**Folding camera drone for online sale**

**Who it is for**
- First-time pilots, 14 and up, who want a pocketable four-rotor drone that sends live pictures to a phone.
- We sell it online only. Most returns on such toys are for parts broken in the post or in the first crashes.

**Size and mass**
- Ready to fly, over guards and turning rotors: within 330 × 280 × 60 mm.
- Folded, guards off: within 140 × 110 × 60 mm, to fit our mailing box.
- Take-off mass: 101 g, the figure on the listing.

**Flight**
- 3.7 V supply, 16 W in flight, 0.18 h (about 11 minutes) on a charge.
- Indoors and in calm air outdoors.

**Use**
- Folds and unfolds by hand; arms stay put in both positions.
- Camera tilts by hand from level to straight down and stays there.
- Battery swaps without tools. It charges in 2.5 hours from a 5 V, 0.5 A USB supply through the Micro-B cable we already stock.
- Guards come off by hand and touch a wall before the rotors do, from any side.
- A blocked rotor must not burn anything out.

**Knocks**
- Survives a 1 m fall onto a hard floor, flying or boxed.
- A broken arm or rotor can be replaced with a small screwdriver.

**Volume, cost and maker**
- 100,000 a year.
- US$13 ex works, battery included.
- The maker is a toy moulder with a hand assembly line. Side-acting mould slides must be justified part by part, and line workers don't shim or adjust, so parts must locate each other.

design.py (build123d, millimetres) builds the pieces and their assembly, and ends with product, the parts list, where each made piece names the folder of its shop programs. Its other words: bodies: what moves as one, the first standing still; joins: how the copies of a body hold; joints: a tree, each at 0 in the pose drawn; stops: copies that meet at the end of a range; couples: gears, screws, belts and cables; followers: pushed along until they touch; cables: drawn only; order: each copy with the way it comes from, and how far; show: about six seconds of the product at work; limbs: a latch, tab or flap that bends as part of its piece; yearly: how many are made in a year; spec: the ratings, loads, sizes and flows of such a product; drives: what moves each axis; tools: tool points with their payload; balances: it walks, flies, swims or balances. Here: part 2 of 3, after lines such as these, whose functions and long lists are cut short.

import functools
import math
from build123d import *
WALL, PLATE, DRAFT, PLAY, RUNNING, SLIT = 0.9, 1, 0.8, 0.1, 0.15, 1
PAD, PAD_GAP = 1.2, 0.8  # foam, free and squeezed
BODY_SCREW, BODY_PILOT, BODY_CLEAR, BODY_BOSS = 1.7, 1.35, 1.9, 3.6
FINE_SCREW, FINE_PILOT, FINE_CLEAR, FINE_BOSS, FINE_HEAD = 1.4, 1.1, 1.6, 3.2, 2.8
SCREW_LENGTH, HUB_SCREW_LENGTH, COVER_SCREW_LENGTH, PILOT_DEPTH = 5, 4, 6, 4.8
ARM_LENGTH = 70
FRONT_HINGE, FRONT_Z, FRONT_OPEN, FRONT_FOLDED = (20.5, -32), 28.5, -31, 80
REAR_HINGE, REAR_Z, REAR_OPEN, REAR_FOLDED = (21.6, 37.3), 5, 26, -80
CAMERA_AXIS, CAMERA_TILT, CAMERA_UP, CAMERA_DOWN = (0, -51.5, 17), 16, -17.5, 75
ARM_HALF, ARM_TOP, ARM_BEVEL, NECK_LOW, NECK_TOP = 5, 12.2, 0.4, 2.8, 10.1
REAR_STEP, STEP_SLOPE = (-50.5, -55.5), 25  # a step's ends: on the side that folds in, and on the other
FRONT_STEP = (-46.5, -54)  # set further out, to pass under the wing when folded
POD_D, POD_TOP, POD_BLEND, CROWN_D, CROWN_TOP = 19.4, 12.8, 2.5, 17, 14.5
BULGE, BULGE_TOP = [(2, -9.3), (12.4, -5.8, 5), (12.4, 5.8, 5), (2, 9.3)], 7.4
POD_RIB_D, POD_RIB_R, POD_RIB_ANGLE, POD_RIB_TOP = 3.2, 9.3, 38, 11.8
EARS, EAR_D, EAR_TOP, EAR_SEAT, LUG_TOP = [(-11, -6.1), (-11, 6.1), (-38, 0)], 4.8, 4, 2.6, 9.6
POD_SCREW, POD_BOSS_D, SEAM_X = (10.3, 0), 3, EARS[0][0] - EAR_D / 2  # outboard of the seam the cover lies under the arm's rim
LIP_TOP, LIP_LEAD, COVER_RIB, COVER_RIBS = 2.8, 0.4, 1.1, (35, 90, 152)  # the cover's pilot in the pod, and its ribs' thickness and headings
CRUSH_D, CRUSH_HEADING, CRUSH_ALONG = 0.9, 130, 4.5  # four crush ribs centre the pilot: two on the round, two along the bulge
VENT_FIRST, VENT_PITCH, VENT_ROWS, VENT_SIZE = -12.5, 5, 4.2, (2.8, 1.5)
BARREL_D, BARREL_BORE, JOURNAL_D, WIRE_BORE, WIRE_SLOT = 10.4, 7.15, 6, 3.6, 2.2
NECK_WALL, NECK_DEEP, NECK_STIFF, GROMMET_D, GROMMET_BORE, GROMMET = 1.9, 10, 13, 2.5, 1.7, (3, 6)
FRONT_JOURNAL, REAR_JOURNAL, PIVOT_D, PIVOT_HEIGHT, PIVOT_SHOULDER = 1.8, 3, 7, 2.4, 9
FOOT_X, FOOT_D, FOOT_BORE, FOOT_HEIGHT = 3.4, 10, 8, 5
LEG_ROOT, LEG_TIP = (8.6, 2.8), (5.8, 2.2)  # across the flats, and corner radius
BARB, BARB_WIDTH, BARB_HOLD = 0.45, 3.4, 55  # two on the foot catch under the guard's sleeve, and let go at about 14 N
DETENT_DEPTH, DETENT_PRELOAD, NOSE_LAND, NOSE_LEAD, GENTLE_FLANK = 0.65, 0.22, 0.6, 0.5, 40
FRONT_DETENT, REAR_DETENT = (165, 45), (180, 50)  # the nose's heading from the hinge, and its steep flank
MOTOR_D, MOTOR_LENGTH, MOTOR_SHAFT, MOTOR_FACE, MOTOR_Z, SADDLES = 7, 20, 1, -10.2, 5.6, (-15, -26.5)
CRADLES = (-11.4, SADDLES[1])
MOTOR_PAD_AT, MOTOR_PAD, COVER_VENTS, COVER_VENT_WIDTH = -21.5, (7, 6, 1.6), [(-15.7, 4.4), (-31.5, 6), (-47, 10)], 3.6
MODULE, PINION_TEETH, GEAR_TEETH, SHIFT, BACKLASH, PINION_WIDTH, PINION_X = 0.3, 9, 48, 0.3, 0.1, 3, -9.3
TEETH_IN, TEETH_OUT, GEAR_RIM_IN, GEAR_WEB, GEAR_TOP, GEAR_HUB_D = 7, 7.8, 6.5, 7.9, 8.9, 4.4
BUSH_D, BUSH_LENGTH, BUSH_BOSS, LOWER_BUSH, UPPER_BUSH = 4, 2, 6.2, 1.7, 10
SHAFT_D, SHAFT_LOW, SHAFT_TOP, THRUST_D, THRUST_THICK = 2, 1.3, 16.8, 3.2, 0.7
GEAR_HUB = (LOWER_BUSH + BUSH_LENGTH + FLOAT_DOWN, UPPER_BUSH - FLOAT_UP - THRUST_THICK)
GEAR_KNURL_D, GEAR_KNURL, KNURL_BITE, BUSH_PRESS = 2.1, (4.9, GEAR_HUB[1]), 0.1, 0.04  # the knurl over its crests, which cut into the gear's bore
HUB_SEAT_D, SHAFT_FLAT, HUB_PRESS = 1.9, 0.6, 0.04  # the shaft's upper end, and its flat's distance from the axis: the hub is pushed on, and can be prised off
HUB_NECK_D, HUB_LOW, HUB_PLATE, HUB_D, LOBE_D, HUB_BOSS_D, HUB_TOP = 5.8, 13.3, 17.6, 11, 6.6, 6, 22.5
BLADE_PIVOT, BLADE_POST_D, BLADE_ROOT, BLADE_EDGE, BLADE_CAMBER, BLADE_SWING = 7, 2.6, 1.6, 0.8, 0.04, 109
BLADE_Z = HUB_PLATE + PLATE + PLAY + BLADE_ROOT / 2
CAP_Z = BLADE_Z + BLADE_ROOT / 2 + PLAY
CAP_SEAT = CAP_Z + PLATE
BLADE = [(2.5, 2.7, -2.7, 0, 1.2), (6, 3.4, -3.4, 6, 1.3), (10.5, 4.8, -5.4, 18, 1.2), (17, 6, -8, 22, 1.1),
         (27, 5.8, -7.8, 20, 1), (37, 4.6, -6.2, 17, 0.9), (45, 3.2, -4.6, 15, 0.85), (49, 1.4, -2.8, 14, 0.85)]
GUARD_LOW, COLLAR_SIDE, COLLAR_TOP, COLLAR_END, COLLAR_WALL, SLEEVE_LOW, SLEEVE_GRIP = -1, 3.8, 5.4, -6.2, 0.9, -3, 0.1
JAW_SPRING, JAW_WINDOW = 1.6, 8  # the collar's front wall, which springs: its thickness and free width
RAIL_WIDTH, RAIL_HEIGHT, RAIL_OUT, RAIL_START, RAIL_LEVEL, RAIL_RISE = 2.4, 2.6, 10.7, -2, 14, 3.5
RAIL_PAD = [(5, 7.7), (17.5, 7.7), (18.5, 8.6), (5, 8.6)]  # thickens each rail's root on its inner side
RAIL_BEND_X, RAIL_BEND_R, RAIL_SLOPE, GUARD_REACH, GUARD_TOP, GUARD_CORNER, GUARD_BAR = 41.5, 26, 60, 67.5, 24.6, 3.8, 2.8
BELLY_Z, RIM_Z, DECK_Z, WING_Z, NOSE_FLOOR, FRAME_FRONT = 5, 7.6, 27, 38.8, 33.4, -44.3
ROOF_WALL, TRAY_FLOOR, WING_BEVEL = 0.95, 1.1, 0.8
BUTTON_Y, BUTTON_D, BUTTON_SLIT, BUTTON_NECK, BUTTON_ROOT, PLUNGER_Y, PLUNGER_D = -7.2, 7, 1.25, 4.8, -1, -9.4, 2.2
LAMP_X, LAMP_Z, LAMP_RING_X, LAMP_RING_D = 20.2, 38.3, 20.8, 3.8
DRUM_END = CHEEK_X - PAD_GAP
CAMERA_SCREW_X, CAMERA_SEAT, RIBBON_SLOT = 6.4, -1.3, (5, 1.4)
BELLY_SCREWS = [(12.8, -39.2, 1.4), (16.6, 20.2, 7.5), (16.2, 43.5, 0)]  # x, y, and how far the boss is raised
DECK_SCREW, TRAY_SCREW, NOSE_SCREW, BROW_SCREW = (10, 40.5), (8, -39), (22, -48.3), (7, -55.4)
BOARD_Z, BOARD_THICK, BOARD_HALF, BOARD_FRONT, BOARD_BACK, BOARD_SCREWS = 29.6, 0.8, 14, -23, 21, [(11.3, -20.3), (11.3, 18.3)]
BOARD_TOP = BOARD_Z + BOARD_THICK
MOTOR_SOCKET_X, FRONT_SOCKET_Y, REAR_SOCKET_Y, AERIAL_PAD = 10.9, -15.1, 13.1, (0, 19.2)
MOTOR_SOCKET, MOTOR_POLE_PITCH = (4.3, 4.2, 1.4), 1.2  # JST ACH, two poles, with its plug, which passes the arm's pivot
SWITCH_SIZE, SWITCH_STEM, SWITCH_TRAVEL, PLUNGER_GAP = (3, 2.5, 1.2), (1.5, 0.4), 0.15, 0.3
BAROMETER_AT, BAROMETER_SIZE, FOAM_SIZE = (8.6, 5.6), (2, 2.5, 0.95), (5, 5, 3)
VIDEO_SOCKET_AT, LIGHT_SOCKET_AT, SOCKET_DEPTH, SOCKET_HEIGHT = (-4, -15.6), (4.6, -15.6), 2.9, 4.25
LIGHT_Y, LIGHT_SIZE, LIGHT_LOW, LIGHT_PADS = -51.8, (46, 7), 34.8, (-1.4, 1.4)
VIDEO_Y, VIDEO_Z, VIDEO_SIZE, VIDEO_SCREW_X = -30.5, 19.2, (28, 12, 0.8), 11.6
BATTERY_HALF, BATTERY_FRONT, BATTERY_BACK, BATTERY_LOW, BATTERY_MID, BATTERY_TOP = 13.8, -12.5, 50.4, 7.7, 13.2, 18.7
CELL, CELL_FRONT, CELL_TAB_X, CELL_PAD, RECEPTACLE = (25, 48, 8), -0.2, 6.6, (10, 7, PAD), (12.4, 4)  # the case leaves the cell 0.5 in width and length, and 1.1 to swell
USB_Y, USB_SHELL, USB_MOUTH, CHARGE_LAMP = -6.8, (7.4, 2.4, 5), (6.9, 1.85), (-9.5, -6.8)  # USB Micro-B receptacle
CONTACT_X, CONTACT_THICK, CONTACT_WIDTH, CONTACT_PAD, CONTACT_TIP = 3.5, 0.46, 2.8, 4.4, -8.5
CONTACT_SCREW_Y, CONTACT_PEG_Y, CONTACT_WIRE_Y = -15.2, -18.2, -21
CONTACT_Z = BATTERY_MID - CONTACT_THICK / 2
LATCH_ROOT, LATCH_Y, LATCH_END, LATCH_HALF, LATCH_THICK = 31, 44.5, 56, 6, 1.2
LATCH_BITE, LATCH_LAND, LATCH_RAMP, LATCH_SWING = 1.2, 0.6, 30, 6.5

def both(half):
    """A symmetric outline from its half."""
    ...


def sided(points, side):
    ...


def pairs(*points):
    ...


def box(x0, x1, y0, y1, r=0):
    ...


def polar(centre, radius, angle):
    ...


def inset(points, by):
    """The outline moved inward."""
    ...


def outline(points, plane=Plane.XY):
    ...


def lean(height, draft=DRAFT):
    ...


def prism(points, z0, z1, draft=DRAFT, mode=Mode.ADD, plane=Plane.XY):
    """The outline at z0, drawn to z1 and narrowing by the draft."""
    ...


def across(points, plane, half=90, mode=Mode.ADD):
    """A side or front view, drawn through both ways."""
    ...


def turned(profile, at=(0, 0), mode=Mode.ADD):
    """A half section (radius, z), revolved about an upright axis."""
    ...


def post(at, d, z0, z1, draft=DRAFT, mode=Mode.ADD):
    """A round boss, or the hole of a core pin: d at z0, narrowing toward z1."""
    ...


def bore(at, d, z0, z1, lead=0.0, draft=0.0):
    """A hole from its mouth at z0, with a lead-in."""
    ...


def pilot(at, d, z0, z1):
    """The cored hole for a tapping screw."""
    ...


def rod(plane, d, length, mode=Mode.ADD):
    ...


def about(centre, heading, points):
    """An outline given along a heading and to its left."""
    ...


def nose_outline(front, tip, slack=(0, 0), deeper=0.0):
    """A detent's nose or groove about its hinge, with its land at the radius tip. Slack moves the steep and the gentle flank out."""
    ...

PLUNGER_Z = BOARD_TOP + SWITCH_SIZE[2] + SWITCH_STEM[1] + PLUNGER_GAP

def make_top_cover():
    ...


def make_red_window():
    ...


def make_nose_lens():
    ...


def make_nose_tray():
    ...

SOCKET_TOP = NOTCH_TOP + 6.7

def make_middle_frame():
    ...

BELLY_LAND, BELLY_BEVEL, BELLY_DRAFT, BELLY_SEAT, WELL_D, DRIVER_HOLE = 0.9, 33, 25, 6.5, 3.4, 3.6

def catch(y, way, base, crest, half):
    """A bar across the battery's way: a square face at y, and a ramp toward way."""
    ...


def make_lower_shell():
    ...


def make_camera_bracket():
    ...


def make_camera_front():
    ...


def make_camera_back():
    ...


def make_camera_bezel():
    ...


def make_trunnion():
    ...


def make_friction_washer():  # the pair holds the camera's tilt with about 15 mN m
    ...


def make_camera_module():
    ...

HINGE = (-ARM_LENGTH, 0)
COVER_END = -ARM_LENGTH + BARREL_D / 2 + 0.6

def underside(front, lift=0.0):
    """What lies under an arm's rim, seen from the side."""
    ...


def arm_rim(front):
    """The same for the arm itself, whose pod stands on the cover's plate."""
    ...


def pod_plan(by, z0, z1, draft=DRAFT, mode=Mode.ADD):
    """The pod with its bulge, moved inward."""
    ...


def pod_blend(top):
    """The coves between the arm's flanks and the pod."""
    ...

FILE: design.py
def arm_room(front, wall=WALL):
    """The room for gear, motor and wires."""
    step = (FRONT_STEP if front else REAR_STEP)[0] + 2
    with BuildPart() as room:
        post((0, 0), POD_D - 2 * wall, 0, POD_TOP - wall)
        prism(inset(BULGE, wall), 0, BULGE_TOP - wall)
        prism(box(step, -5, -ARM_HALF + wall, ARM_HALF - wall), 0, ARM_TOP - wall)
        prism(box(COVER_END, step + 2, -ARM_HALF + wall, ARM_HALF - wall), 0, NECK_TOP - wall)
        for side in (1, -1):  # the neck's walls are thicker where they meet the stops
            for length, low in ((NECK_DEEP, NECK_LOW), (NECK_STIFF, NECK_LOW + PLATE + PLAY)):
                prism(box(-ARM_LENGTH, length - ARM_LENGTH, side * (ARM_HALF - NECK_WALL * wall / WALL), side * ARM_HALF), low, NECK_TOP, -DRAFT, Mode.SUBTRACT)
    return room.part


@functools.cache
def left_arm(front):
    fold = 1 if front else -1
    opened, folded = (FRONT_OPEN, FRONT_FOLDED) if front else (REAR_OPEN, REAR_FOLDED)
    journal_top = NECK_TOP + (FRONT_JOURNAL if front else REAR_JOURNAL)
    inner = ARM_HALF - 0.6
    with BuildPart() as saddles:  # ribs that seat and stop the motor
        for x in SADDLES:
            prism(box(x - 0.5, x + 0.5, -inner, inner), MOTOR_Z + 1, ARM_TOP - 0.5, -0.6)
        rod(Plane((MOTOR_FACE, 0, MOTOR_Z), z_dir=(-1, 0, 0)), MOTOR_D, MOTOR_LENGTH, Mode.SUBTRACT)
        for x in (MOTOR_FACE + PLAY, MOTOR_FACE - MOTOR_LENGTH - PLAY - 1):
            prism(box(x, x + 1, -inner, inner), MOTOR_Z + 2.2, ARM_TOP - 0.5, -0.6)
    with BuildPart() as arm:
        prism(box(-ARM_LENGTH, -5, -ARM_HALF, ARM_HALF), 0, ARM_TOP)
        chamfer(arm.edges().filter_by(Axis.X).group_by(Axis.Z)[-1], ARM_BEVEL)
        near, far = FRONT_STEP if front else REAR_STEP
        slant = (near - far) / 2
        prism([(-90, -2 * fold * ARM_HALF), (far - slant, -2 * fold * ARM_HALF), (near + slant, 2 * fold * ARM_HALF), (-90, 2 * fold * ARM_HALF)],
              NECK_TOP, ARM_TOP + 1, -STEP_SLOPE, Mode.SUBTRACT)
        r, crown = POD_D / 2, CROWN_D / 2
        turned([(0, 0), (r, 0), (r - lean(POD_TOP), POD_TOP, 0.6), (crown + 0.1, POD_TOP), (crown, CROWN_TOP, 0.9), (0, CROWN_TOP)])
        prism(BULGE, 0, BULGE_TOP)
        add(pod_blend(ARM_TOP - ARM_BEVEL))
        across(arm_rim(front), Plane.XZ, mode=Mode.SUBTRACT)
        for side in (1, -1):
            turned([(0, BULGE_TOP - 0.5), (POD_RIB_D / 2, BULGE_TOP - 0.5), (POD_RIB_D / 2 - 0.15, POD_RIB_TOP, 0.6), (0, POD_RIB_TOP)], polar((0, 0), POD_RIB_R, side * POD_RIB_ANGLE))
        post(HINGE, BARREL_D, NECK_LOW, NECK_TOP, 0.6)
        turned([(0, NECK_TOP), (JOURNAL_D / 2, NECK_TOP), (JOURNAL_D / 2 - lean(journal_top - NECK_TOP, 0.6), journal_top - 0.3), (JOURNAL_D / 2 - 0.3, journal_top), (0, journal_top)], HINGE)
        add(arm_room(front), mode=Mode.SUBTRACT)
        # bearing seat and the hub's well
        post((0, 0), CROWN_D - 2 * WALL, ARM_TOP - 1, CROWN_TOP - WALL - 0.1, mode=Mode.SUBTRACT)
        turned([(0, UPPER_BUSH), (BUSH_BOSS / 2, UPPER_BUSH), (BUSH_BOSS / 2 + 0.05, ARM_TOP - 0.4), (4.4, ARM_TOP - 0.2), (4.45, CROWN_TOP - 0.5), (0, CROWN_TOP - 0.5)])
        bore((0, 0), BUSH_D - BUSH_PRESS, UPPER_BUSH, UPPER_BUSH + BUSH_LENGTH, 0.3)
        bore((0, 0), SHAFT_D + 0.6, UPPER_BUSH, CROWN_TOP)
        bore((0, 0), HUB_NECK_D + 1, CROWN_TOP, HUB_LOW - 0.3)
        add(saddles.part)
        for at in EARS[:2]:
            turned([(0, EAR_TOP), (FINE_BOSS / 2, EAR_TOP), (FINE_BOSS / 2 - 0.08, LUG_TOP, 0.5), (0, LUG_TOP)], at)
            post(at, EAR_D + 0.3, 0, EAR_TOP, mode=Mode.SUBTRACT)
        post(EARS[2], FINE_BOSS, EAR_TOP, ARM_TOP - 0.5, -0.6)
        for at in EARS:
            pilot(at, FINE_PILOT, EAR_TOP, EAR_TOP + 4.4)
        post(POD_SCREW, POD_BOSS_D, PLATE, BULGE_TOP - 0.5, -0.6)
        pilot(POD_SCREW, FINE_PILOT, PLATE, PLATE + PILOT_DEPTH)
        with BuildSketch(Plane.XY.offset(ARM_TOP - WALL)):
            with Locations((VENT_FIRST - VENT_PITCH, 0)), GridLocations(VENT_PITCH, VENT_ROWS, 3, 2):
                SlotOverall(*VENT_SIZE)
        extrude(amount=WALL, mode=Mode.SUBTRACT)
        # the hollow pivot and its two detent grooves
        bore(HINGE, BARREL_BORE, NECK_LOW, NECK_LOW + PIVOT_HEIGHT + 0.2, 0.3, 0.6)
        post(HINGE, BARREL_BORE - 0.1, NECK_LOW, NECK_TOP - 1.2, mode=Mode.SUBTRACT)
        bore(HINGE, WIRE_BORE, journal_top, NECK_LOW, 0, 0.6)
        prism(box(-ARM_LENGTH, COVER_END + 1, -1.6, 1.6), NECK_LOW, NECK_TOP - 1.2, mode=Mode.SUBTRACT)
        heading, _ = FRONT_DETENT if front else REAR_DETENT
        for turn, slack in ((opened, (0, RUNNING)), (folded, (RUNNING, 0))):  # one flank bears, and presses the arm against its stop
            prism(about(HINGE, heading - turn, nose_outline(front, BARREL_D / 2 - DETENT_DEPTH, slack, PLAY)), NECK_LOW, NECK_TOP, 0, Mode.SUBTRACT)
    return arm.part


def other_hand(part, plane=Plane.XZ):
    with BuildPart() as hand:
        mirror(part, plane)
    return hand.part


def make_front_left_arm():
    return left_arm(True)


def make_front_right_arm():
    return other_hand(left_arm(True))


def make_rear_left_arm():
    return left_arm(False)


def make_rear_right_arm():
    return other_hand(left_arm(False))


BARB_CREST = SLEEVE_LOW - lean(BARB, 90 - BARB_HOLD)


def arm_cover(front):
    gap, fit = WALL + RUNNING, WALL + lean(PLATE) + RUNNING
    *_, (x1, y1, _), (x0, y0, _) = inset(BULGE, fit - RUNNING + CRUSH_D / 2)
    crush_ribs = [polar((0, 0), POD_D / 2 - fit + RUNNING - CRUSH_D / 2, CRUSH_HEADING), polar((x0, y0), CRUSH_ALONG, math.degrees(math.atan2(y1 - y0, x1 - x0)))]
    with BuildPart() as lip:  # it pilots the cover in the pod, and with the ribs stiffens the floor between bush and foot
        pod_plan(fit, PLATE, LIP_TOP - LIP_LEAD)
        pod_plan(fit + lean(LIP_TOP - LIP_LEAD - PLATE), LIP_TOP - LIP_LEAD, LIP_TOP, 30)
        pod_plan(fit + COVER_RIB, PLATE, LIP_TOP, -0.6, Mode.SUBTRACT)
        for heading in COVER_RIBS:
            reach = POD_D / 2 - fit + (0.8 if heading < 45 else -0.5)
            for side in (1, -1):
                prism(about((0, 0), side * heading, box(BUSH_BOSS / 2 - 0.5, reach, -COVER_RIB / 2, COVER_RIB / 2)), PLATE, LIP_TOP, 0.6)
        for side in (1, -1):
            for x, y in crush_ribs:
                post((x, side * y), CRUSH_D, PLATE, LIP_TOP - LIP_LEAD, 1)
            prism(box(CRADLES[0], -7.4, side * (ARM_HALF - gap - COVER_RIB), side * (ARM_HALF - gap)), PLATE, LIP_TOP, 0.6)
        post(POD_SCREW, POD_BOSS_D + 0.4, PLATE, LIP_TOP, -0.6, Mode.SUBTRACT)
    with BuildPart() as cradles:  # they carry the motor against the tooth force; the front one also ties the ears together
        for x, half in zip(CRADLES, (ARM_HALF - 0.4, ARM_HALF - gap - PLAY)):
            prism(box(x - 0.6, x + 0.6, -half, half), PLATE, EAR_TOP, 0.6)
        rod(Plane((MOTOR_FACE, 0, MOTOR_Z), z_dir=(-1, 0, 0)), MOTOR_D, MOTOR_LENGTH, Mode.SUBTRACT)
    with BuildPart() as cover:
        for start, half in ((COVER_END + 0.2, ARM_HALF - NECK_WALL - RUNNING), (NECK_DEEP + 2 * RUNNING - ARM_LENGTH, ARM_HALF - gap)):
            prism(box(start, -5, -half, half), 0, 5, 0)
        with BuildSketch():  # they let the motor's cooling air out
            for x, length in COVER_VENTS:
                with Locations((x, 0)):
                    SlotOverall(length, COVER_VENT_WIDTH)
        extrude(amount=5, mode=Mode.SUBTRACT)
        across(underside(front, PLATE), Plane.XZ, mode=Mode.INTERSECT)
        across(underside(front), Plane.XZ, mode=Mode.SUBTRACT)
        pod_plan(0, 0, PLATE)
        prism(box(SEAM_X, -5, EARS[0][1], EARS[1][1]), 0, PLATE)
        add(lip.part)
        add(cradles.part)
        for at in EARS:
            post(at, EAR_D - PLAY, 0, EAR_TOP)
            bore(at, FINE_HEAD, 0, EAR_SEAT)
            bore(at, FINE_CLEAR, EAR_SEAT, EAR_TOP)
        bore(POD_SCREW, FINE_CLEAR, 0, PLATE)
        post((0, 0), BUSH_BOSS, 0.5, LOWER_BUSH + BUSH_LENGTH - PLAY)
        bore((0, 0), BUSH_D - BUSH_PRESS, LOWER_BUSH + BUSH_LENGTH - PLAY, LOWER_BUSH, 0.3)
        bore((0, 0), SHAFT_D + 0.6, LOWER_BUSH, PLATE)
        post((FOOT_X, 0), FOOT_D, 0, -FOOT_HEIGHT, 0.6)  # the foot, which takes the guard and at the front the leg
        r = FOOT_D / 2 - lean(SLEEVE_LOW, 0.6)
        with BuildPart() as barbs:
            turned([(r - 0.5, SLEEVE_LOW), (r, SLEEVE_LOW), (r + BARB, BARB_CREST), (r + BARB, BARB_CREST - 0.2), (r - 0.1, -FOOT_HEIGHT), (r - 0.5, -FOOT_HEIGHT)], (FOOT_X, 0))
            prism(box(FOOT_X - BARB_WIDTH / 2, FOOT_X + BARB_WIDTH / 2, -FOOT_D, FOOT_D), 0, -FOOT_HEIGHT, 0, Mode.INTERSECT)
        add(barb_windows(0, LIP_TOP), mode=Mode.SUBTRACT)
        bore((FOOT_X, 0), FOOT_BORE, -FOOT_HEIGHT, 0, 0.2, 0.6)
    return cover.part


def barb_windows(low, top):
    """The holes in the cover's plate over the foot's barbs."""
    half = BARB_WIDTH / 2 + PLAY
    with BuildPart() as windows:
        prism(box(FOOT_X - half, FOOT_X + half, -FOOT_D / 2 - SLIT, FOOT_D / 2 + SLIT), low, top, 0)
        post((FOOT_X, 0), FOOT_D - 2 * PLAY, low, top, 0, Mode.SUBTRACT)
    return windows.part


def make_front_arm_cover():
    return arm_cover(True)


def make_rear_arm_cover():
    return arm_cover(False)


def make_leg():
    top, spigot, plug = -FOOT_HEIGHT, (FOOT_BORE - PLAY) / 2, FOOT_HEIGHT - 1
    root, tip = (box(-size / 2, size / 2, -size / 2, size / 2, corner) for size, corner in (LEG_ROOT, LEG_TIP))
    with BuildPart() as leg:
        loft([outline(tip, Plane.XY.offset(-FRONT_Z)), outline(root, Plane.XY.offset(top))], ruled=True)
        chamfer(leg.edges().group_by(Axis.Z)[0], 0.4)
        turned([(0, top), (spigot, top), (spigot - lean(plug - 0.4, 0.6), top + plug - 0.4), (spigot - 0.3, top + plug), (0, top + plug)])
        turned([(0, 1.2 - FRONT_Z), (LEG_TIP[0] / 2 - PLATE, 1.2 - FRONT_Z, 0.5), (spigot - 1.05, top - 4), (spigot - 0.95, top + plug), (0, top + plug)], mode=Mode.SUBTRACT)
    return leg.part


def rail_line(lift):
    """Along a guard's rail, lift above its underside: the start, three points of the bend, and the end."""
    bend = (RAIL_BEND_X, lean(RAIL_BEND_X - RAIL_LEVEL, RAIL_RISE))
    centre = polar(bend, RAIL_BEND_R, 90 + RAIL_RISE)
    arc = [polar(centre, RAIL_BEND_R - lift, angle - 90) for angle in (RAIL_RISE, (RAIL_RISE + RAIL_SLOPE) / 2, RAIL_SLOPE)]
    return [(RAIL_START, lift), (RAIL_LEVEL, lift)], arc, polar(arc[-1], 30, RAIL_SLOPE)


def under_rail(lift):
    straight, arc, end = rail_line(lift)
    with BuildPart() as under:
        with BuildSketch(Plane.XZ):
            with BuildLine():
                Polyline(arc[-1], end, (end[0] + 30, end[1]), (end[0] + 30, -30), (-40, -30), (-40, straight[0][1]), straight[1], arc[0])
                ThreePointArc(*arc)
            make_face()
        extrude(amount=40, both=True)
    return under.part


CROSSBAR = [(GUARD_REACH - GUARD_BAR, 2 - RAIL_OUT), (GUARD_REACH - 0.2, GUARD_CORNER + 0.3 - RAIL_OUT), (GUARD_REACH - 0.2, RAIL_OUT - GUARD_CORNER - 0.3), (GUARD_REACH - GUARD_BAR, RAIL_OUT - 2)]


def make_guard():
    inner, corner, bar = RAIL_OUT - RAIL_WIDTH, GUARD_CORNER, GUARD_REACH - GUARD_BAR
    grip = FOOT_D - SLEEVE_GRIP
    with BuildPart() as rails:
        prism([(RAIL_START, -RAIL_OUT, 0.8), (GUARD_REACH - 1.3 * corner, -RAIL_OUT), (GUARD_REACH, corner - RAIL_OUT),
               (GUARD_REACH, RAIL_OUT - corner), (GUARD_REACH - 1.3 * corner, RAIL_OUT), (RAIL_START, RAIL_OUT, 0.8)], 0, GUARD_TOP, 0.6)
        prism([(-10, -inner), (bar - 2, -inner), (bar + 6, 6 - inner), (bar + 6, inner - 6), (bar - 2, inner), (-10, inner)], 0, GUARD_TOP, -0.6, Mode.SUBTRACT)
        for side in (1, -1):
            prism([(x, side * y) for x, y in RAIL_PAD], 0, COLLAR_TOP, 0.6)
        add(under_rail(RAIL_HEIGHT), mode=Mode.INTERSECT)
        add(under_rail(0), mode=Mode.SUBTRACT)
    front = BULGE[1][0] + PLAY
    with BuildPart() as guard:
        for end in (GUARD_LOW, COLLAR_TOP):
            pod_plan(-PLAY - COLLAR_WALL - lean(COLLAR_TOP), 0, end)
            prism([(front - 2, -JAW_WINDOW / 2 - 2.4), (front + JAW_SPRING, -JAW_WINDOW / 2 - 1, 4), (front + JAW_SPRING, JAW_WINDOW / 2 + 1, 4), (front - 2, JAW_WINDOW / 2 + 2.4)], 0, end)
        across([(COLLAR_END, 0), (COLLAR_END, GUARD_LOW), (20, GUARD_LOW), (20, COLLAR_TOP), (8, COLLAR_TOP), (5.5, COLLAR_SIDE), (COLLAR_END + 0.2, COLLAR_SIDE, 1.5)], Plane.XZ, mode=Mode.INTERSECT)
        add(rails.part)
        prism(CROSSBAR, GUARD_TOP - RAIL_HEIGHT, GUARD_TOP)
        pod_plan(-PLAY, 0, COLLAR_TOP + 1, -0.6, Mode.SUBTRACT)
        # slit and window part the floor and sleeve into two jaws, which spring over the foot's barbs
        post((FOOT_X, 0), grip + 2, GUARD_LOW, SLEEVE_LOW)
        turned([(0, 0), (grip / 2 + 0.4, 0), (grip / 2, -0.6), (grip / 2, SLEEVE_LOW), (0, SLEEVE_LOW)], (FOOT_X, 0), Mode.SUBTRACT)
        prism(box(COLLAR_END - 1, FOOT_X, -JAW_WINDOW / 2 + 1, JAW_WINDOW / 2 - 1), 0, SLEEVE_LOW, 0, Mode.SUBTRACT)
        with BuildPart(mode=Mode.SUBTRACT):
            prism(box(FOOT_X, front, -JAW_WINDOW / 2, JAW_WINDOW / 2), 0, SLEEVE_LOW, 0)
            prism(inset(BULGE, -PLAY), 0, SLEEVE_LOW, 0, Mode.INTERSECT)
    return guard.part


# Drive

PINION_R, GEAR_RATIO = MODULE * PINION_TEETH / 2, GEAR_TEETH / PINION_TEETH
PRESSURE = math.radians(20)
BASE_R, TIP_R, ROOT_R = PINION_R * math.cos(PRESSURE), PINION_R + MODULE * (1 + SHIFT), PINION_R - MODULE * (1.25 - SHIFT)
BASE_HALF_ANGLE = (math.pi / 2 + 2 * SHIFT * math.tan(PRESSURE)) / PINION_TEETH + math.tan(PRESSURE) - PRESSURE


def make_pinion():
    def flank(radius, tooth, side):
        roll = math.acos(min(BASE_R / radius, 1))
        return polar((0, 0), radius, 360 * tooth / PINION_TEETH + side * math.degrees(BASE_HALF_ANGLE - math.tan(roll) + roll))

    radii = [BASE_R + (TIP_R - BASE_R) * k / 3 for k in range(4)]
    with BuildPart() as pinion:
        with BuildSketch():
            with BuildLine():
                for tooth in range(PINION_TEETH):
                    for side in (-1, 1):
                        Line(flank(ROOT_R, tooth, side), flank(BASE_R, tooth, side))
                        Spline(*[flank(r, tooth, side) for r in radii])
                    Line(flank(TIP_R, tooth, -1), flank(TIP_R, tooth, 1))
                    Line(flank(ROOT_R, tooth, 1), flank(ROOT_R, tooth + 1, -1))
            make_face()
        extrude(amount=PINION_WIDTH)
        bore((0, 0), MOTOR_SHAFT, 0, PINION_WIDTH, 0.15)
    return pinion.part


def make_crown_gear():
    tip, root = ROOT_R + 0.4 * MODULE, TIP_R + 0.4 * MODULE
    sections = []
    for radius in (TEETH_IN, (TEETH_IN + TEETH_OUT) / 2, TEETH_OUT):  # at each radius a tooth is the rack that meshes with the pinion
        angle = math.acos(BASE_R * GEAR_RATIO / radius)
        half = [math.pi * radius / GEAR_TEETH - BASE_R * (BASE_HALF_ANGLE + angle) / math.cos(angle) + h * math.tan(angle) - BACKLASH / 2 for h in (tip, root)]
        sections.append(outline(both([(half[0], MOTOR_Z + tip), (half[1], MOTOR_Z + root)]), Plane.YZ.offset(radius)))
    with BuildPart() as tooth:
        loft(sections, ruled=True)
    with BuildPart() as gear:
        turned([(GEAR_RIM_IN, MOTOR_Z + root), (TEETH_OUT + 0.1, MOTOR_Z + root), (TEETH_OUT + 0.1, GEAR_TOP), (GEAR_RIM_IN, GEAR_TOP)])
        with PolarLocations(0, GEAR_TEETH, 180 / GEAR_TEETH):
            add(tooth.part)
        with BuildSketch(Plane.XY.offset(GEAR_WEB)):
            with PolarLocations(4.4, 6):
                Rectangle(5.2, 1.2)
        extrude(amount=GEAR_TOP - GEAR_WEB)
        hub, (low, top) = GEAR_HUB_D / 2, GEAR_HUB
        turned([(0, low), (hub - 0.3, low), (hub, GEAR_WEB), (hub, GEAR_TOP), (hub - 0.3, top), (0, top)])
        bore((0, 0), GEAR_KNURL_D - KNURL_BITE, top, low, 0.2)
    return gear.part


def make_rotor_shaft():
    r, gear, hub, (low, high) = SHAFT_D / 2, GEAR_KNURL_D / 2, HUB_SEAT_D / 2, GEAR_KNURL
    with BuildPart() as shaft:
        turned([(0, SHAFT_LOW), (r - 0.2, SHAFT_LOW), (r, SHAFT_LOW + 0.3), (r, low), (gear, low), (gear, high),
                (THRUST_D / 2, high), (THRUST_D / 2, high + THRUST_THICK, 0.15), (r, high + THRUST_THICK),
                (r, HUB_LOW), (hub, HUB_LOW), (hub, SHAFT_TOP - 0.3), (hub - 0.2, SHAFT_TOP), (0, SHAFT_TOP)])
        prism(box(-r, r, SHAFT_FLAT, r), HUB_LOW, SHAFT_TOP + 1, 0, Mode.SUBTRACT)  # the flat that turns the hub
    return shaft.part


def make_bush():
    with BuildPart() as bush:
        Cylinder(BUSH_D / 2, BUSH_LENGTH, align=(Align.CENTER, Align.CENTER, Align.MIN))
        Hole(SHAFT_D / 2 + 0.02)
        chamfer(bush.edges().filter_by(GeomType.CIRCLE), 0.1)
    return bush.part


def make_motor_pad():  # silicone sponge, squeezed by a third: its 3 N keep the can from turning, while saddles and cradles hold the mesh
    return chip(*MOTOR_PAD, 0.5)


def make_motor_can():
    r = MOTOR_D / 2
    with BuildPart() as can:
        turned([(0, -MOTOR_LENGTH), (r, -MOTOR_LENGTH), (r, 0, 0.4), (1.2, 0), (1.2, 0.6), (0, 0.6)])
        turned([(0, 1), (0, 2 - MOTOR_LENGTH), (r - 0.4, 2 - MOTOR_LENGTH), (r - 0.4, -1), (MOTOR_SHAFT / 2 + 0.02, -1), (MOTOR_SHAFT / 2 + 0.02, 1)], mode=Mode.SUBTRACT)
    return can.part


def make_motor_rotor():
    r, end = MOTOR_SHAFT / 2, PINION_X - MOTOR_FACE + PINION_WIDTH
    with BuildPart() as rotor:
        turned([(0, 2.1 - MOTOR_LENGTH), (MOTOR_D / 2 - 0.6, 2.1 - MOTOR_LENGTH), (MOTOR_D / 2 - 0.6, -1.1), (r, -1.1), (r, end), (0, end)])
    return rotor.part


# Rotor

def hub_plate(z):
    with BuildSketch(Plane.XY.offset(z)) as plate:
        Circle(HUB_D / 2)
        SlotCenterToCenter(2 * BLADE_PIVOT, LOBE_D)
        fillet([v for v in plate.vertices() if abs(v.X) < BLADE_PIVOT - 1 and abs(v.X) > 1], 4)
    extrude(plate.sketch, PLATE)


def make_hub():
    neck = HUB_NECK_D / 2
    with BuildPart() as hub:
        hub_plate(HUB_PLATE)
        turned([(0, HUB_LOW), (neck - 0.05, HUB_LOW), (neck, HUB_PLATE - 1.5), (neck + 1.3, HUB_PLATE), (0, HUB_PLATE)])
        post((0, 0), HUB_BOSS_D - 1.4, HUB_PLATE, CAP_Z)
        for at in pairs((BLADE_PIVOT, 0)):
            r = BLADE_POST_D / 2
            turned([(0, HUB_PLATE), (r, HUB_PLATE), (r, CAP_SEAT - 0.3), (r - 0.3, CAP_SEAT), (0, CAP_SEAT)], at)
        bore((0, 0), HUB_SEAT_D - HUB_PRESS, HUB_LOW, SHAFT_TOP, 0.3)
        prism(box(-1.2, 1.2, SHAFT_FLAT, 1.5), HUB_LOW + 0.3, SHAFT_TOP, 0)  # lies on the shaft's flat
        pilot((0, 0), FINE_PILOT, CAP_Z, SHAFT_TOP)
    return hub.part


def make_hub_cap():
    with BuildPart() as cap:
        hub_plate(CAP_Z)
        turned([(0, CAP_SEAT), (HUB_D / 2 - 0.6, CAP_SEAT), (HUB_BOSS_D / 2, CAP_SEAT + 0.5), (HUB_BOSS_D / 2 - 0.2, HUB_TOP, 0.3), (0, HUB_TOP)])
        bore((0, 0), FINE_HEAD + 0.2, HUB_TOP, CAP_SEAT)
        bore((0, 0), FINE_CLEAR, CAP_Z, CAP_SEAT)
        for at in pairs((BLADE_PIVOT, 0)):
            bore(at, BLADE_POST_D + RUNNING, CAP_Z, CAP_SEAT, 0.2)
    return cap.part


def camber_line(row):
    """Leading edge, middle and trailing edge of a blade's section, as (y, z)."""
    _, lead, trail, pitch, _ = row
    slope, middle = math.tan(math.radians(pitch)), (lead + trail) / 2
    return (lead, lead * slope), (middle, middle * slope + BLADE_CAMBER * (lead - trail) * min(pitch / 10, 1)), (trail, trail * slope)


@functools.cache
def make_anticlockwise_blade():
    sections = []
    for row in BLADE:
        lead, middle, trail = camber_line(row)
        top, bottom = ([(y, z + way * t / 2) for (y, z), t in ((lead, BLADE_EDGE), (middle, row[4]), (trail, BLADE_EDGE))] for way in (1, -1))
        with BuildSketch(Plane.YZ.offset(row[0])) as section:
            with BuildLine():
                Spline(*top)
                Line(top[-1], bottom[-1])
                Spline(*bottom[::-1])
                Line(bottom[0], top[0])
            make_face()
        sections.append(section.sketch)
    with BuildPart() as blade:
        loft(sections)
        post((0, 0), LOBE_D, -BLADE_ROOT / 2, BLADE_ROOT / 2, 0)
        prism(box(0, 4.6, -2.5, 2.5), -BLADE_ROOT / 2, BLADE_ROOT / 2, 0)
        bore((0, 0), BLADE_POST_D + 0.2, -BLADE_ROOT / 2, BLADE_ROOT / 2, 0.2)
    return blade.part


def make_clockwise_blade():
    return other_hand(make_anticlockwise_blade())


# Battery

BATTERY = box(-BATTERY_HALF, BATTERY_HALF, BATTERY_FRONT, BATTERY_BACK, 1.6)


BULKHEAD = (CELL_FRONT - PAD_GAP - WALL, CELL_FRONT - PAD_GAP)
PACK_BOARD_Z = (BATTERY_MID - RECEPTACLE[1] / 2, BATTERY_MID - USB_SHELL[1] / 2)
CELL_LUG_Y, CELL_TAB_Z = BULKHEAD[0] - 1.1, PACK_BOARD_Z[1] + 0.7


def battery_windows(way, mode=Mode.SUBTRACT):
    """One half of the windows for the blade socket and for the charging socket."""
    (width, height), (usb_width, usb_height, _) = RECEPTACLE, USB_SHELL
    prism(box(-width / 2 - PLAY, width / 2 + PLAY, BATTERY_FRONT - 2, BATTERY_FRONT + WALL + 0.2), BATTERY_MID, BATTERY_MID + way * height / 2 + max(way, 0) * RUNNING, 0, mode)
    prism(box(BATTERY_HALF - WALL - 0.2, BATTERY_HALF + 2, USB_Y - usb_width / 2 - PLAY, USB_Y + usb_width / 2 + PLAY), BATTERY_MID, BATTERY_MID + way * (usb_height / 2 + PLAY), 0, mode)


def battery_half(end, wall):
    way = math.copysign(1, end - BATTERY_MID)
    prism(BATTERY, BATTERY_MID, end, 0.6)
    prism(inset(BATTERY, wall), BATTERY_MID, end - way * wall, 0.6, Mode.SUBTRACT)
    battery_windows(way)


def make_battery_tray():
    floor, inner, front, back = BATTERY_LOW + 0.5, BATTERY_HALF - WALL, BATTERY_FRONT + WALL, BATTERY_BACK - WALL
    with BuildPart() as lips:  # they locate the lid; the side ones are the ends of the bulkhead
        for plan in (box(-4, 4, back - 1.2, back + 0.4), *[sided(half, side) for side in (1, -1) for half in (
                box(7.5, 10.5, front - 0.4, front + 1), box(CELL_TAB_X + 1.4, inner + 0.4, *BULKHEAD))]):
            prism(plan, BATTERY_MID + 1.2, floor, -0.6)
        with BuildPart(mode=Mode.SUBTRACT):
            prism(BATTERY, BATTERY_MID, BATTERY_TOP, 0)
            prism(inset(BATTERY, PLATE + PLAY), BATTERY_MID, BATTERY_TOP, 0, Mode.SUBTRACT)
    with BuildPart() as tray:
        battery_half(BATTERY_LOW, WALL)
        add(lips.part)
        prism(box(1.4 - CELL_TAB_X, CELL_TAB_X - 1.4, *BULKHEAD), BATTERY_MID + CELL_PAD[1] / 2, floor, -0.6)  # the bulkhead between module and cell
        for side in (1, -1):  # ribs under the module
            prism(sided(box(8.6, 9.5, front, BULKHEAD[1] - 0.5), side), PACK_BOARD_Z[0], floor, -0.6)
        catch(LATCH_Y - PLAY, -1, BATTERY_LOW, BATTERY_LOW - PLAY - LATCH_BITE, LATCH_HALF - 0.6)
        prism(box(-7, 7, BATTERY_BACK - 0.5, BATTERY_BACK + 3, 0.4), BATTERY_MID, BATTERY_MID - 1.4, 0)  # the finger grip
    return tray.part


def make_battery_lid():
    with BuildPart() as lid:
        battery_half(BATTERY_TOP, PLATE)
        bore(CHARGE_LAMP, 1.6, BATTERY_TOP, BATTERY_TOP - PLATE)
    return lid.part

def make_cell():
    (width, length, thick), low = CELL, BATTERY_LOW + WALL
    with BuildPart() as cell:
        prism(box(-width / 2, width / 2, low, low + thick, 1.5), -CELL_FRONT, -CELL_FRONT - length, 0, plane=Plane.XZ)
    return cell.part


def make_protection_board():
    (width, height), (usb_width, usb_height, usb_depth), (low, top) = RECEPTACLE, USB_SHELL, PACK_BOARD_Z
    half, usb_face, (lamp_x, lamp_y) = BATTERY_HALF - WALL - 0.2, Plane((BATTERY_HALF, USB_Y, BATTERY_MID), x_dir=(0, 1, 0), z_dir=(1, 0, 0)), CHARGE_LAMP
    with BuildPart() as board:
        prism(box(-half, half, BATTERY_FRONT + WALL + 1.1, BULKHEAD[0] - PLAY), low, top, 0)
        prism(box(-width / 2, width / 2, BATTERY_FRONT, CONTACT_TIP + 1), low, low + height, 0)
        prism(box(-usb_width / 2, usb_width / 2, -usb_height / 2, usb_height / 2, 0.5), 0, -usb_depth, 0, plane=usb_face)
        prism(box(-USB_MOUTH[0] / 2, USB_MOUTH[0] / 2, -USB_MOUTH[1] / 2, USB_MOUTH[1] / 2, 0.3), 0, -3.5, 0, Mode.SUBTRACT, usb_face)
        prism(box(-2.5, 2.5, 0, 0.6), -0.8, -usb_depth, 0, plane=usb_face)
        prism(box(lamp_x - 0.8, lamp_x + 0.8, lamp_y - 0.4, lamp_y + 0.4), top, top + 0.6, 0)
        for side in (1, -1):
            prism(sided(box(CELL_TAB_X - 1, CELL_TAB_X + 1, CELL_LUG_Y - 1.4, CELL_LUG_Y), side), top, top + 1.4, 0)
            prism(sided(box(CONTACT_X - 1.6, CONTACT_X + 1.6, BATTERY_FRONT, CONTACT_TIP + 0.3), side), CONTACT_Z, CONTACT_Z + CONTACT_THICK, 0, Mode.SUBTRACT)
    return board.part


CONTACT_HOLES = [(CONTACT_SCREW_Y, BODY_CLEAR), (CONTACT_PEG_Y, 1.2), (CONTACT_WIRE_Y, 1.2)]
CONTACT = both([(CONTACT_PAD / 2, CONTACT_WIRE_Y - 1.6, 0.5), (CONTACT_PAD / 2, BATTERY_FRONT - 0.6, 0.3), (CONTACT_WIDTH / 2, BATTERY_FRONT - 0.6, 0.3), (CONTACT_WIDTH / 2, CONTACT_TIP, 1)])


def make_contact():
    with BuildPart() as contact:
        prism(CONTACT, 0, CONTACT_THICK, 0)
        for y, d in CONTACT_HOLES:
            bore((0, y), d, 0, CONTACT_THICK)
    return contact.part


# Boards

def make_flight_board():
    with BuildPart() as board:
        prism(box(-BOARD_HALF, BOARD_HALF, BOARD_FRONT, BOARD_BACK, 1.5), 0, BOARD_THICK, 0)
        for at in pairs(*BOARD_SCREWS):
            bore(at, 2.1, 0, BOARD_THICK)
    return board.part


def make_light_board():
    length, height = LIGHT_SIZE
    with BuildPart() as board:
        prism(box(-length / 2, length / 2, LIGHT_LOW - LAMP_Z, LIGHT_LOW - LAMP_Z + height, 0.5), 0, BOARD_THICK, 0)
    return board.part


def make_lamp():
    with BuildPart() as lamp:
        turned([(0, 0), (1.9, 0), (1.9, 1), (1.5, 1), (1.5, 5.1, 1.4), (0, 5.1)])
    return lamp.part


def chip(x, y, height, r=0):
    with BuildPart() as part:
        prism(box(-x / 2, x / 2, -y / 2, y / 2, r), 0, height, 0)
    return part.part


def make_switch():
    with BuildPart() as switch:
        add(chip(*SWITCH_SIZE))
        bore((0, 0), SWITCH_STEM[0] + 0.1, SWITCH_SIZE[2], SWITCH_SIZE[2] - 0.6)
    return switch.part


def make_switch_stem():
    with BuildPart() as stem:
        post((0, 0), SWITCH_STEM[0], SWITCH_SIZE[2] - 0.45, SWITCH_SIZE[2] + SWITCH_STEM[1], 0)
    return stem.part


def socket(poles):  # JST SH, 1.0 pitch, with its plug
    with BuildPart() as part:
        add(chip(poles + 2, SOCKET_DEPTH, SOCKET_HEIGHT))
        prism(box(-poles / 2 - 0.5, poles / 2 + 0.5, -0.9, 0.9), SOCKET_HEIGHT, SOCKET_HEIGHT + 1.2, 0)
        prism(box(-poles / 2 - 1.5, poles / 2 + 1.5, -0.5, 0.5), SOCKET_HEIGHT + 0.4, SOCKET_HEIGHT + 1.2, 0)
    return part.part


def make_video_socket():
    return socket(4)


def make_light_socket():
    return socket(2)


def make_motor_socket():
    return chip(*MOTOR_SOCKET)


def make_barometer():
    return chip(*BAROMETER_SIZE)


def make_sensor_foam():
    return chip(*FOAM_SIZE, 0.5)


def make_cell_pad():
    return chip(*CELL_PAD, 0.5)


def make_grommet():
    with BuildPart() as grommet:
        Cylinder(GROMMET_D / 2, GROMMET[1] - GROMMET[0], align=(Align.CENTER, Align.CENTER, Align.MIN))
        Hole(GROMMET_BORE / 2)
    return grommet.part


def make_video_module():
    with BuildPart() as module:
        add(chip(*VIDEO_SIZE, 1))
        prism(box(-7, 7, -2, 5), 0, -1.8, 0)
        prism(box(-4, 4, -6, -3), 0, -1.2, 0)
        prism(box(-7, -1, 2.5, 6), VIDEO_SIZE[2], VIDEO_SIZE[2] + 2.9, 0)
        for at in pairs((VIDEO_SCREW_X, 0)):
            bore(at, BODY_CLEAR, 0, VIDEO_SIZE[2])
    return module.part


def tapping_screw(d, length):
    head, high = 1.9 * d, 0.82 * d
    with BuildPart() as screw:
        turned([(0, -length), (0.15, -length), (d / 2, 0.8 * d - length), (d / 2, 0), (head / 2, 0), (head / 2, 0.55 * high), (0.34 * head, high), (0, high)])
        for wide, thin in ((0.28 * head, 0.06 * head), (0.06 * head, 0.28 * head)):
            prism(box(-wide, wide, -thin, thin), high, 0.4 * high, 0, Mode.SUBTRACT)
    return screw.part


def make_body_screw():
    return tapping_screw(BODY_SCREW, SCREW_LENGTH)


def make_cover_screw():
    return tapping_screw(BODY_SCREW, COVER_SCREW_LENGTH)


def make_fine_screw():
    return tapping_screw(FINE_SCREW, SCREW_LENGTH)


def make_hub_screw():
    return tapping_screw(FINE_SCREW, HUB_SCREW_LENGTH)


# Places

def arm_place(front, side):
    hinge, z, heading = (FRONT_HINGE, FRONT_Z, FRONT_OPEN) if front else (REAR_HINGE, REAR_Z, REAR_OPEN)
    x, y = polar(hinge, ARM_LENGTH, heading)
    return Location((side * x, y, z), (0, 0, 90 + side * (heading - 90)))


CORNERS = {"front left": (True, 1), "front right": (True, -1), "rear left": (False, 1), "rear right": (False, -1)}
ARMS = [arm_place(*corner) for corner in CORNERS.values()]
CLOCKWISE, ANTICLOCKWISE = [ARMS[1], ARMS[2]], [ARMS[0], ARMS[3]]  # so each rotor's drag holds its arm against the open stop
FRONT_LEADS_Z, REAR_LEADS_Z = DECK_Z + TRAY_FLOOR + GROMMET_D / 2, SOCKET_TOP - GROMMET_D / 2
GROMMETS = [Location((side * (x - GROMMET[0]), y, z), (0, -90 * side, 0)) for (x, y), z in ((FRONT_HINGE, FRONT_LEADS_Z), (REAR_HINGE, REAR_LEADS_Z)) for side in (1, -1)]
BLADES = [Rot(0, 0, angle) * Pos(BLADE_PIVOT, 0, BLADE_Z) for angle in (0, 180)]
MOTOR = Location((MOTOR_FACE, 0, MOTOR_Z), (0, 90, 0)) * Rot(0, 0, 180)
CAMERA = Location(CAMERA_AXIS, (90 + CAMERA_TILT, 0, 0))
LIGHTS = Location((0, LIGHT_Y, LAMP_Z), (90, 0, 0))
HEAD_DOWN = Rot(180, 0, 0)
ARM_SCREWS = [*[(*at, EAR_SEAT) for at in EARS], (*POD_SCREW, 0)]
MOTOR_SOCKETS = [(side * MOTOR_SOCKET_X, FRONT_SOCKET_Y if front else REAR_SOCKET_Y) for front, side in CORNERS.values()]


def screws(points, z, head_down=True):
    return [Pos(x, y, z) * (HEAD_DOWN if head_down else Rot()) for x, y in pairs(*points)]


if __name__ == "__main__":
    front_cover, rear_cover, leg, guard, bush = make_front_arm_cover(), make_rear_arm_cover(), make_leg(), make_guard(), make_bush()
    can, rotor, pinion, gear, shaft = make_motor_can(), make_motor_rotor(), make_pinion(), make_crown_gear(), make_rotor_shaft()
    hub, cap, clockwise, anticlockwise_blade = make_hub(), make_hub_cap(), make_clockwise_blade(), make_anticlockwise_blade()
    body_screw, fine_screw, hub_screw = make_body_screw(), make_fine_screw(), make_hub_screw()
    trunnion, washer, lamp, contact = make_trunnion(), make_friction_washer(), make_lamp(), make_contact()
    cover_screw, grommet, motor_pad, motor_socket = make_cover_screw(), make_grommet(), make_motor_pad(), make_motor_socket()
    assembly = Compound(children=[
        Location() * make_middle_frame(),  # Middle frame-1
        Location() * make_top_cover(),  # Top cover-1
        Location() * make_red_window(),  # Red window-1
        Location() * make_nose_tray(),  # Nose tray-1
        Location() * make_nose_lens(),  # Nose lens-1
        Location() * make_lower_shell(),  # Lower shell-1
        Location() * make_camera_bracket(),  # Camera bracket-1
        CAMERA * make_camera_front(),  # Camera front-1
        CAMERA * make_camera_back(),  # Camera back-1
        CAMERA * make_camera_bezel(),  # Camera bezel-1
        CAMERA * make_camera_module(),  # Camera module-1
        *[CAMERA * Rot(0, 90 * side, 0) * trunnion for side in (1, -1)],  # Trunnion
        *[CAMERA * Rot(0, 90 * side, 0) * Pos(0, 0, DRUM_END) * washer for side in (1, -1)],  # Friction washer
        *[place * grommet for place in GROMMETS],  # Lead grommet
        ARMS[0] * make_front_left_arm(),  # Front left arm-1
        ARMS[1] * make_front_right_arm(),  # Front right arm-1
        ARMS[2] * make_rear_left_arm(),  # Rear left arm-1
        ARMS[3] * make_rear_right_arm(),  # Rear right arm-1
        *[arm * front_cover for arm in ARMS[:2]],  # Front arm cover
        *[arm * rear_cover for arm in ARMS[2:]],  # Rear arm cover
        *[arm * Pos(FOOT_X, 0, 0) * leg for arm in ARMS[:2]],  # Leg
        *[arm * guard for arm in ARMS],  # Guard
        *[arm * Pos(0, 0, z) * bush for arm in ARMS for z in (UPPER_BUSH, LOWER_BUSH)],  # Bush
        *[arm * MOTOR * can for arm in ARMS],  # Motor can
        *[arm * Pos(MOTOR_PAD_AT, 0, PLATE) * motor_pad for arm in ARMS],  # Motor pad
        *[arm * MOTOR * rotor for arm in ARMS],  # Motor rotor
        *[arm * MOTOR * Pos(0, 0, PINION_X - MOTOR_FACE) * pinion for arm in ARMS],  # Pinion
        *[arm * gear for arm in ARMS],  # Crown gear
        *[arm * shaft for arm in ARMS],  # Rotor shaft
        *[arm * hub for arm in ARMS],  # Hub
        *[arm * cap for arm in ARMS],  # Hub cap
        *[arm * blade * clockwise for arm in CLOCKWISE for blade in BLADES],  # Clockwise blade
        *[arm * blade * anticlockwise_blade for arm in ANTICLOCKWISE for blade in BLADES],  # Anticlockwise blade
        *[arm * Pos(0, 0, CAP_SEAT) * hub_screw for arm in ARMS],  # Hub screw
        *[arm * Pos(*at) * HEAD_DOWN * fine_screw for arm in ARMS for at in ARM_SCREWS],  # Arm screw
        *[CAMERA * place * fine_screw for place in screws([(CAMERA_SCREW_X, 0)], CAMERA_SEAT)],  # Camera screw
        Location() * make_battery_tray(),  # Battery tray-1
        Location() * make_battery_lid(),  # Battery lid-1
        Location() * make_cell(),  # Cell-1
        Location() * make_protection_board(),  # Protection board-1
        Location((0, CELL_FRONT - PAD_GAP, BATTERY_MID), (-90, 0, 0)) * make_cell_pad(),  # Cell pad-1
        *[Pos(side * CONTACT_X, 0, CONTACT_Z) * contact for side in (1, -1)],  # Contact
        Pos(0, 0, BOARD_Z) * make_flight_board(),  # Flight board-1
        Pos(0, PLUNGER_Y, BOARD_TOP) * make_switch(),  # Switch-1
        Pos(0, PLUNGER_Y, BOARD_TOP) * make_switch_stem(),  # Switch stem-1
        Pos(*BAROMETER_AT, BOARD_TOP) * make_barometer(),  # Barometer-1
        Pos(*BAROMETER_AT, BOARD_TOP) * make_sensor_foam(),  # Sensor foam-1
        Pos(*VIDEO_SOCKET_AT, BOARD_TOP) * make_video_socket(),  # Video socket-1
        Pos(*LIGHT_SOCKET_AT, BOARD_TOP) * make_light_socket(),  # Light socket-1
        *[Pos(*at, BOARD_TOP) * motor_socket for at in MOTOR_SOCKETS],  # Motor socket
        LIGHTS * make_light_board(),  # Light board-1
        *[LIGHTS * Pos(side * LAMP_X, 0, BOARD_THICK) * lamp for side in (1, -1)],  # Lamp
        Pos(0, VIDEO_Y, VIDEO_Z) * make_video_module(),  # Video module-1
        *[Pos(x, y, BELLY_SEAT + lift) * HEAD_DOWN * body_screw for x, y, lift in pairs(*BELLY_SCREWS)],  # Belly screw
        *[place * cover_screw for place in screws([DECK_SCREW, TRAY_SCREW], DECK_Z - WALL) + screws([NOSE_SCREW], NOSE_FLOOR)],  # Cover screw
        *[place * body_screw for place in screws([BROW_SCREW], NOSE_FLOOR + TRAY_FLOOR, False)],  # Bracket screw
        *[place * body_screw for place in screws(BOARD_SCREWS, BOARD_TOP, False)],  # Board screw
        *[place * body_screw for place in screws([(CONTACT_X, CONTACT_SCREW_Y)], CONTACT_Z) + screws([(VIDEO_SCREW_X, VIDEO_Y)], VIDEO_Z)],  # Inner screw
    ])


def spot(place, *point):
    return list((place * Pos(*point)).position)


def way(place, *direction):
    return list((place * Pos(*direction)).position - place.position)


def copies(name, *numbers):
    return [f"{name}-{n}" for n in numbers]


def moulded(name, material, colour):
    return {"folder": name.lower().replace(" ", "_"), "material": material, "finish": colour}


LIGHT_GREY, GREY, DARK = "#bcbdbf plastic", "#8e8f92 plastic", "#38393c plastic"
UP, DOWN = [0, 0, 1], [0, 0, -1]
MOTOR_NAME = "coreless brushed motor 7 x 20 mm, 3.7 V 2.5 A, 16000 rpm a volt, with plugged leads and 9-tooth pinion"
SWITCH_NAME = "tact switch B3U-1000P, 3 x 2.5 mm, 12 V 50 mA"

pieces = {name: moulded(name, material, colour) for names, material, colour in [
    (["Top cover"], "ABS", LIGHT_GREY),
    (["Middle frame", "Nose tray", "Lower shell", "Camera bracket", "Camera front", "Camera back", "Trunnion", "Battery tray", "Battery lid"], "ABS", GREY),
    ([f"{corner.capitalize()} arm" for corner in CORNERS] + ["Front arm cover", "Rear arm cover", "Leg", "Hub", "Hub cap"], "ABS", GREY),
    (["Camera bezel"], "ABS", "white plastic"), (["Nose lens"], "PC", "clear"), (["Red window"], "PC", "#d0353a plastic"),
    (["Guard"], "PP", DARK), (["Clockwise blade", "Anticlockwise blade"], "PP", "#5c5d60 plastic"),
    (["Crown gear"], "acetal (POM)", "white plastic")] for name in names}
pieces |= {
    "Rotor shaft": {"folder": "rotor_shaft", "material": "stainless steel 304", "finish": "stainless steel"},
    "Contact": {"folder": "contact", "material": "brass C260", "finish": "nickel"},
    **{name: {"folder": name.lower().replace(" ", "_"), "material": "foam", "finish": "black foam"} for name in ("Sensor foam", "Friction washer", "Cell pad", "Motor pad")},
    "Flight board": {"folder": "flight_board", "material": "FR4", "finish": "#1d5fa8 plastic"},
    "Light board": {"folder": "light_board", "material": "FR4", "finish": "white plastic"},
    "Bush": {"bought": "oil-filled sintered bronze bush 2 x 4 x 2", "material": "sintered bronze", "finish": "bronze", "grams": 0.12},
    "Motor can": {"bought": MOTOR_NAME, "material": "steel", "finish": "nickel", "grams": 2.8},
    "Motor rotor": {"bought": MOTOR_NAME, "material": "steel", "finish": "steel", "grams": 0.5},
    "Pinion": {"bought": MOTOR_NAME, "material": "PA6", "finish": "white plastic", "grams": 0.02},
    "Lead grommet": {"bought": "slit silicone cable sleeve 1.7 x 2.5, cut to 3", "material": "silicone", "finish": "black rubber", "grams": 0.01},
    "Cell": {"bought": "lithium polymer cell 802548, 3.7 V 900 mAh 10 C", "finish": "aluminium", "grams": 19.2},
    "Protection board": {"bought": "1S protection and charging module, 3.7 V 10 A, with thermistor, lamp, USB Micro-B input 5 V 0.5 A and two-pole blade socket",
                         "finish": "black plastic", "grams": 1.2},
    "Camera module": {"bought": "camera module 0.3 MP, 8 x 8 mm, 2.8 V 0.1 W, with lens and ribbon", "finish": "black plastic", "grams": 0.5},
    "Video module": {"bought": "Wi-Fi video module 2.4 GHz, 3.7 V 0.7 W, with printed aerial and sockets", "finish": "green plastic", "grams": 1.6},
    "Switch": {"bought": SWITCH_NAME, "finish": "steel", "grams": 0.02},
    "Switch stem": {"bought": SWITCH_NAME, "finish": "black plastic", "grams": 0.01},
    "Barometer": {"bought": "pressure sensor BMP280, 3 V", "finish": "steel", "grams": 0.01},
    "Video socket": {"bought": "JST SH socket BM04B-SRSS-TB with its plug, 1 A", "finish": "white plastic", "grams": 0.1},
    "Light socket": {"bought": "JST SH socket BM02B-SRSS-TB with its plug, 1 A", "finish": "white plastic", "grams": 0.07},
    "Motor socket": {"bought": "JST ACH socket BM02B-ACHSS-GAN-ETF with its keyed plug, 2.5 A", "finish": "white plastic", "grams": 0.04},
    "Lamp": {"bought": "white LED 3 mm, 3 V 20 mA", "finish": "clear", "grams": 0.1},
    "Hub screw": {"bought": f"TAPPING {FINE_SCREW}x{HUB_SCREW_LENGTH}", "finish": "blackened steel"},
    **{f"{name} screw": {"bought": f"TAPPING {FINE_SCREW}x{SCREW_LENGTH}"} for name in ("Arm", "Camera")},
    **{f"{name} screw": {"bought": f"TAPPING {BODY_SCREW}x{SCREW_LENGTH}"} for name in ("Belly", "Bracket", "Board", "Inner")},
    "Cover screw": {"bought": f"TAPPING {BODY_SCREW}x{COVER_SCREW_LENGTH}"},
}

bodies = {"body": ["Middle frame-1"],
          "camera": ["Camera front-1", "Camera back-1", "Camera bezel-1", "Camera module-1", *copies("Trunnion", 1, 2), *copies("Camera screw", 1, 2),
                     *copies("Friction washer", 1, 2)],
          "switch stem": ["Switch stem-1"],
          "battery": ["Battery tray-1", "Battery lid-1", "Cell-1", "Protection board-1", "Cell pad-1"]}
joins = [["Red window-1", "Top cover-1", "glue"], ["Camera bezel-1", "Camera front-1", "glue"],
         ["Battery lid-1", "Battery tray-1", "weld"],
         ["Cell-1", "Battery tray-1", "glue"], ["Protection board-1", "Battery tray-1", "glue"], ["Cell pad-1", "Battery tray-1", "glue"],
         ["Sensor foam-1", "Flight board-1", "glue"],  # round the barometer, whose port stays open
         *[[part, "Camera front-1", "glue"] for part in copies("Trunnion", 1, 2) + copies("Friction washer", 1, 2)],
         *[[f"{name}-1", "Flight board-1", "solder"] for name in ("Switch", "Barometer", "Video socket", "Light socket")],
         *[[part, "Flight board-1", "solder"] for part in copies("Motor socket", 1, 2, 3, 4)],
         *[[lamp, "Light board-1", "solder"] for lamp in copies("Lamp", 1, 2)]]
joints = [{"name": "camera tilt", "type": "hinge", "on": "body", "moves": "camera", "at": CAMERA_AXIS, "axis": [1, 0, 0],
           "range": [CAMERA_UP, CAMERA_DOWN], "holds_by": ["Friction washer-1", "Camera bracket-1"]},
          {"name": "switch travel", "type": "slide", "on": "body", "moves": "switch stem", "at": [0, PLUNGER_Y, BOARD_TOP], "axis": DOWN,
           "range": [0, SWITCH_TRAVEL], "holds_by": "hand"},  # the switch's own dome brings it back
          {"name": "battery slide", "type": "slide", "on": "body", "moves": "battery", "at": [0, BATTERY_FRONT, BATTERY_MID], "axis": [0, 1, 0],
           "range": [0, 66], "comes_out": True, "holds_by": ["battery latch", "Battery tray-1"], "after": {"battery latch": LATCH_SWING}}]
stops = [{"joint": "camera tilt", "at": CAMERA_UP, "between": ["Camera front-1", "Camera bracket-1"]},
         {"joint": "camera tilt", "at": CAMERA_DOWN, "between": ["Camera front-1", "Middle frame-1"]},
         {"joint": "battery slide", "at": 0, "between": ["Battery lid-1", "Middle frame-1"]}]
limbs = [{"name": "battery latch", "of": "Lower shell-1", "box": [[-LATCH_HALF - 0.5, LATCH_ROOT + 0.1, BELLY_Z - 0.5], [LATCH_HALF + 0.5, LATCH_END + 0.5, RIM_Z + 0.5]],
          "at": [0, LATCH_ROOT, BELLY_Z + LATCH_THICK / 2], "axis": [-1, 0, 0], "range": [0, LATCH_SWING]},
         {"name": "power button", "of": "Top cover-1", "box": [[-BUTTON_D / 2, BUTTON_Y - BUTTON_D / 2, PLUNGER_Z - 1], [BUTTON_D / 2, BUTTON_ROOT - 0.1, 46]],
          "at": [0, BUTTON_ROOT, 43.2], "axis": [1, 0, 0], "range": [0, 3]}]
followers = [{"joint": "switch travel", "between": ["Switch stem-1", "power button"], "toward": -1}]
couples, drives, arm_steps, cables = [], [], [], []
# Before folding, the guards are pulled off, and each hub is turned across its arm with both blades laid back.
GUARD_OFF = {f"{corner} guard": 60 if front else 32 for corner, (front, _) in CORNERS.items()}
HUBS_PARKED = {f"{corner} rotor": 90 if front else 106 for corner, (front, _) in CORNERS.items()}
BLADES_PARKED = {f"{corner} blade {k}": angle for corner in CORNERS for k, angle in ((1, 90), (2, -90))}
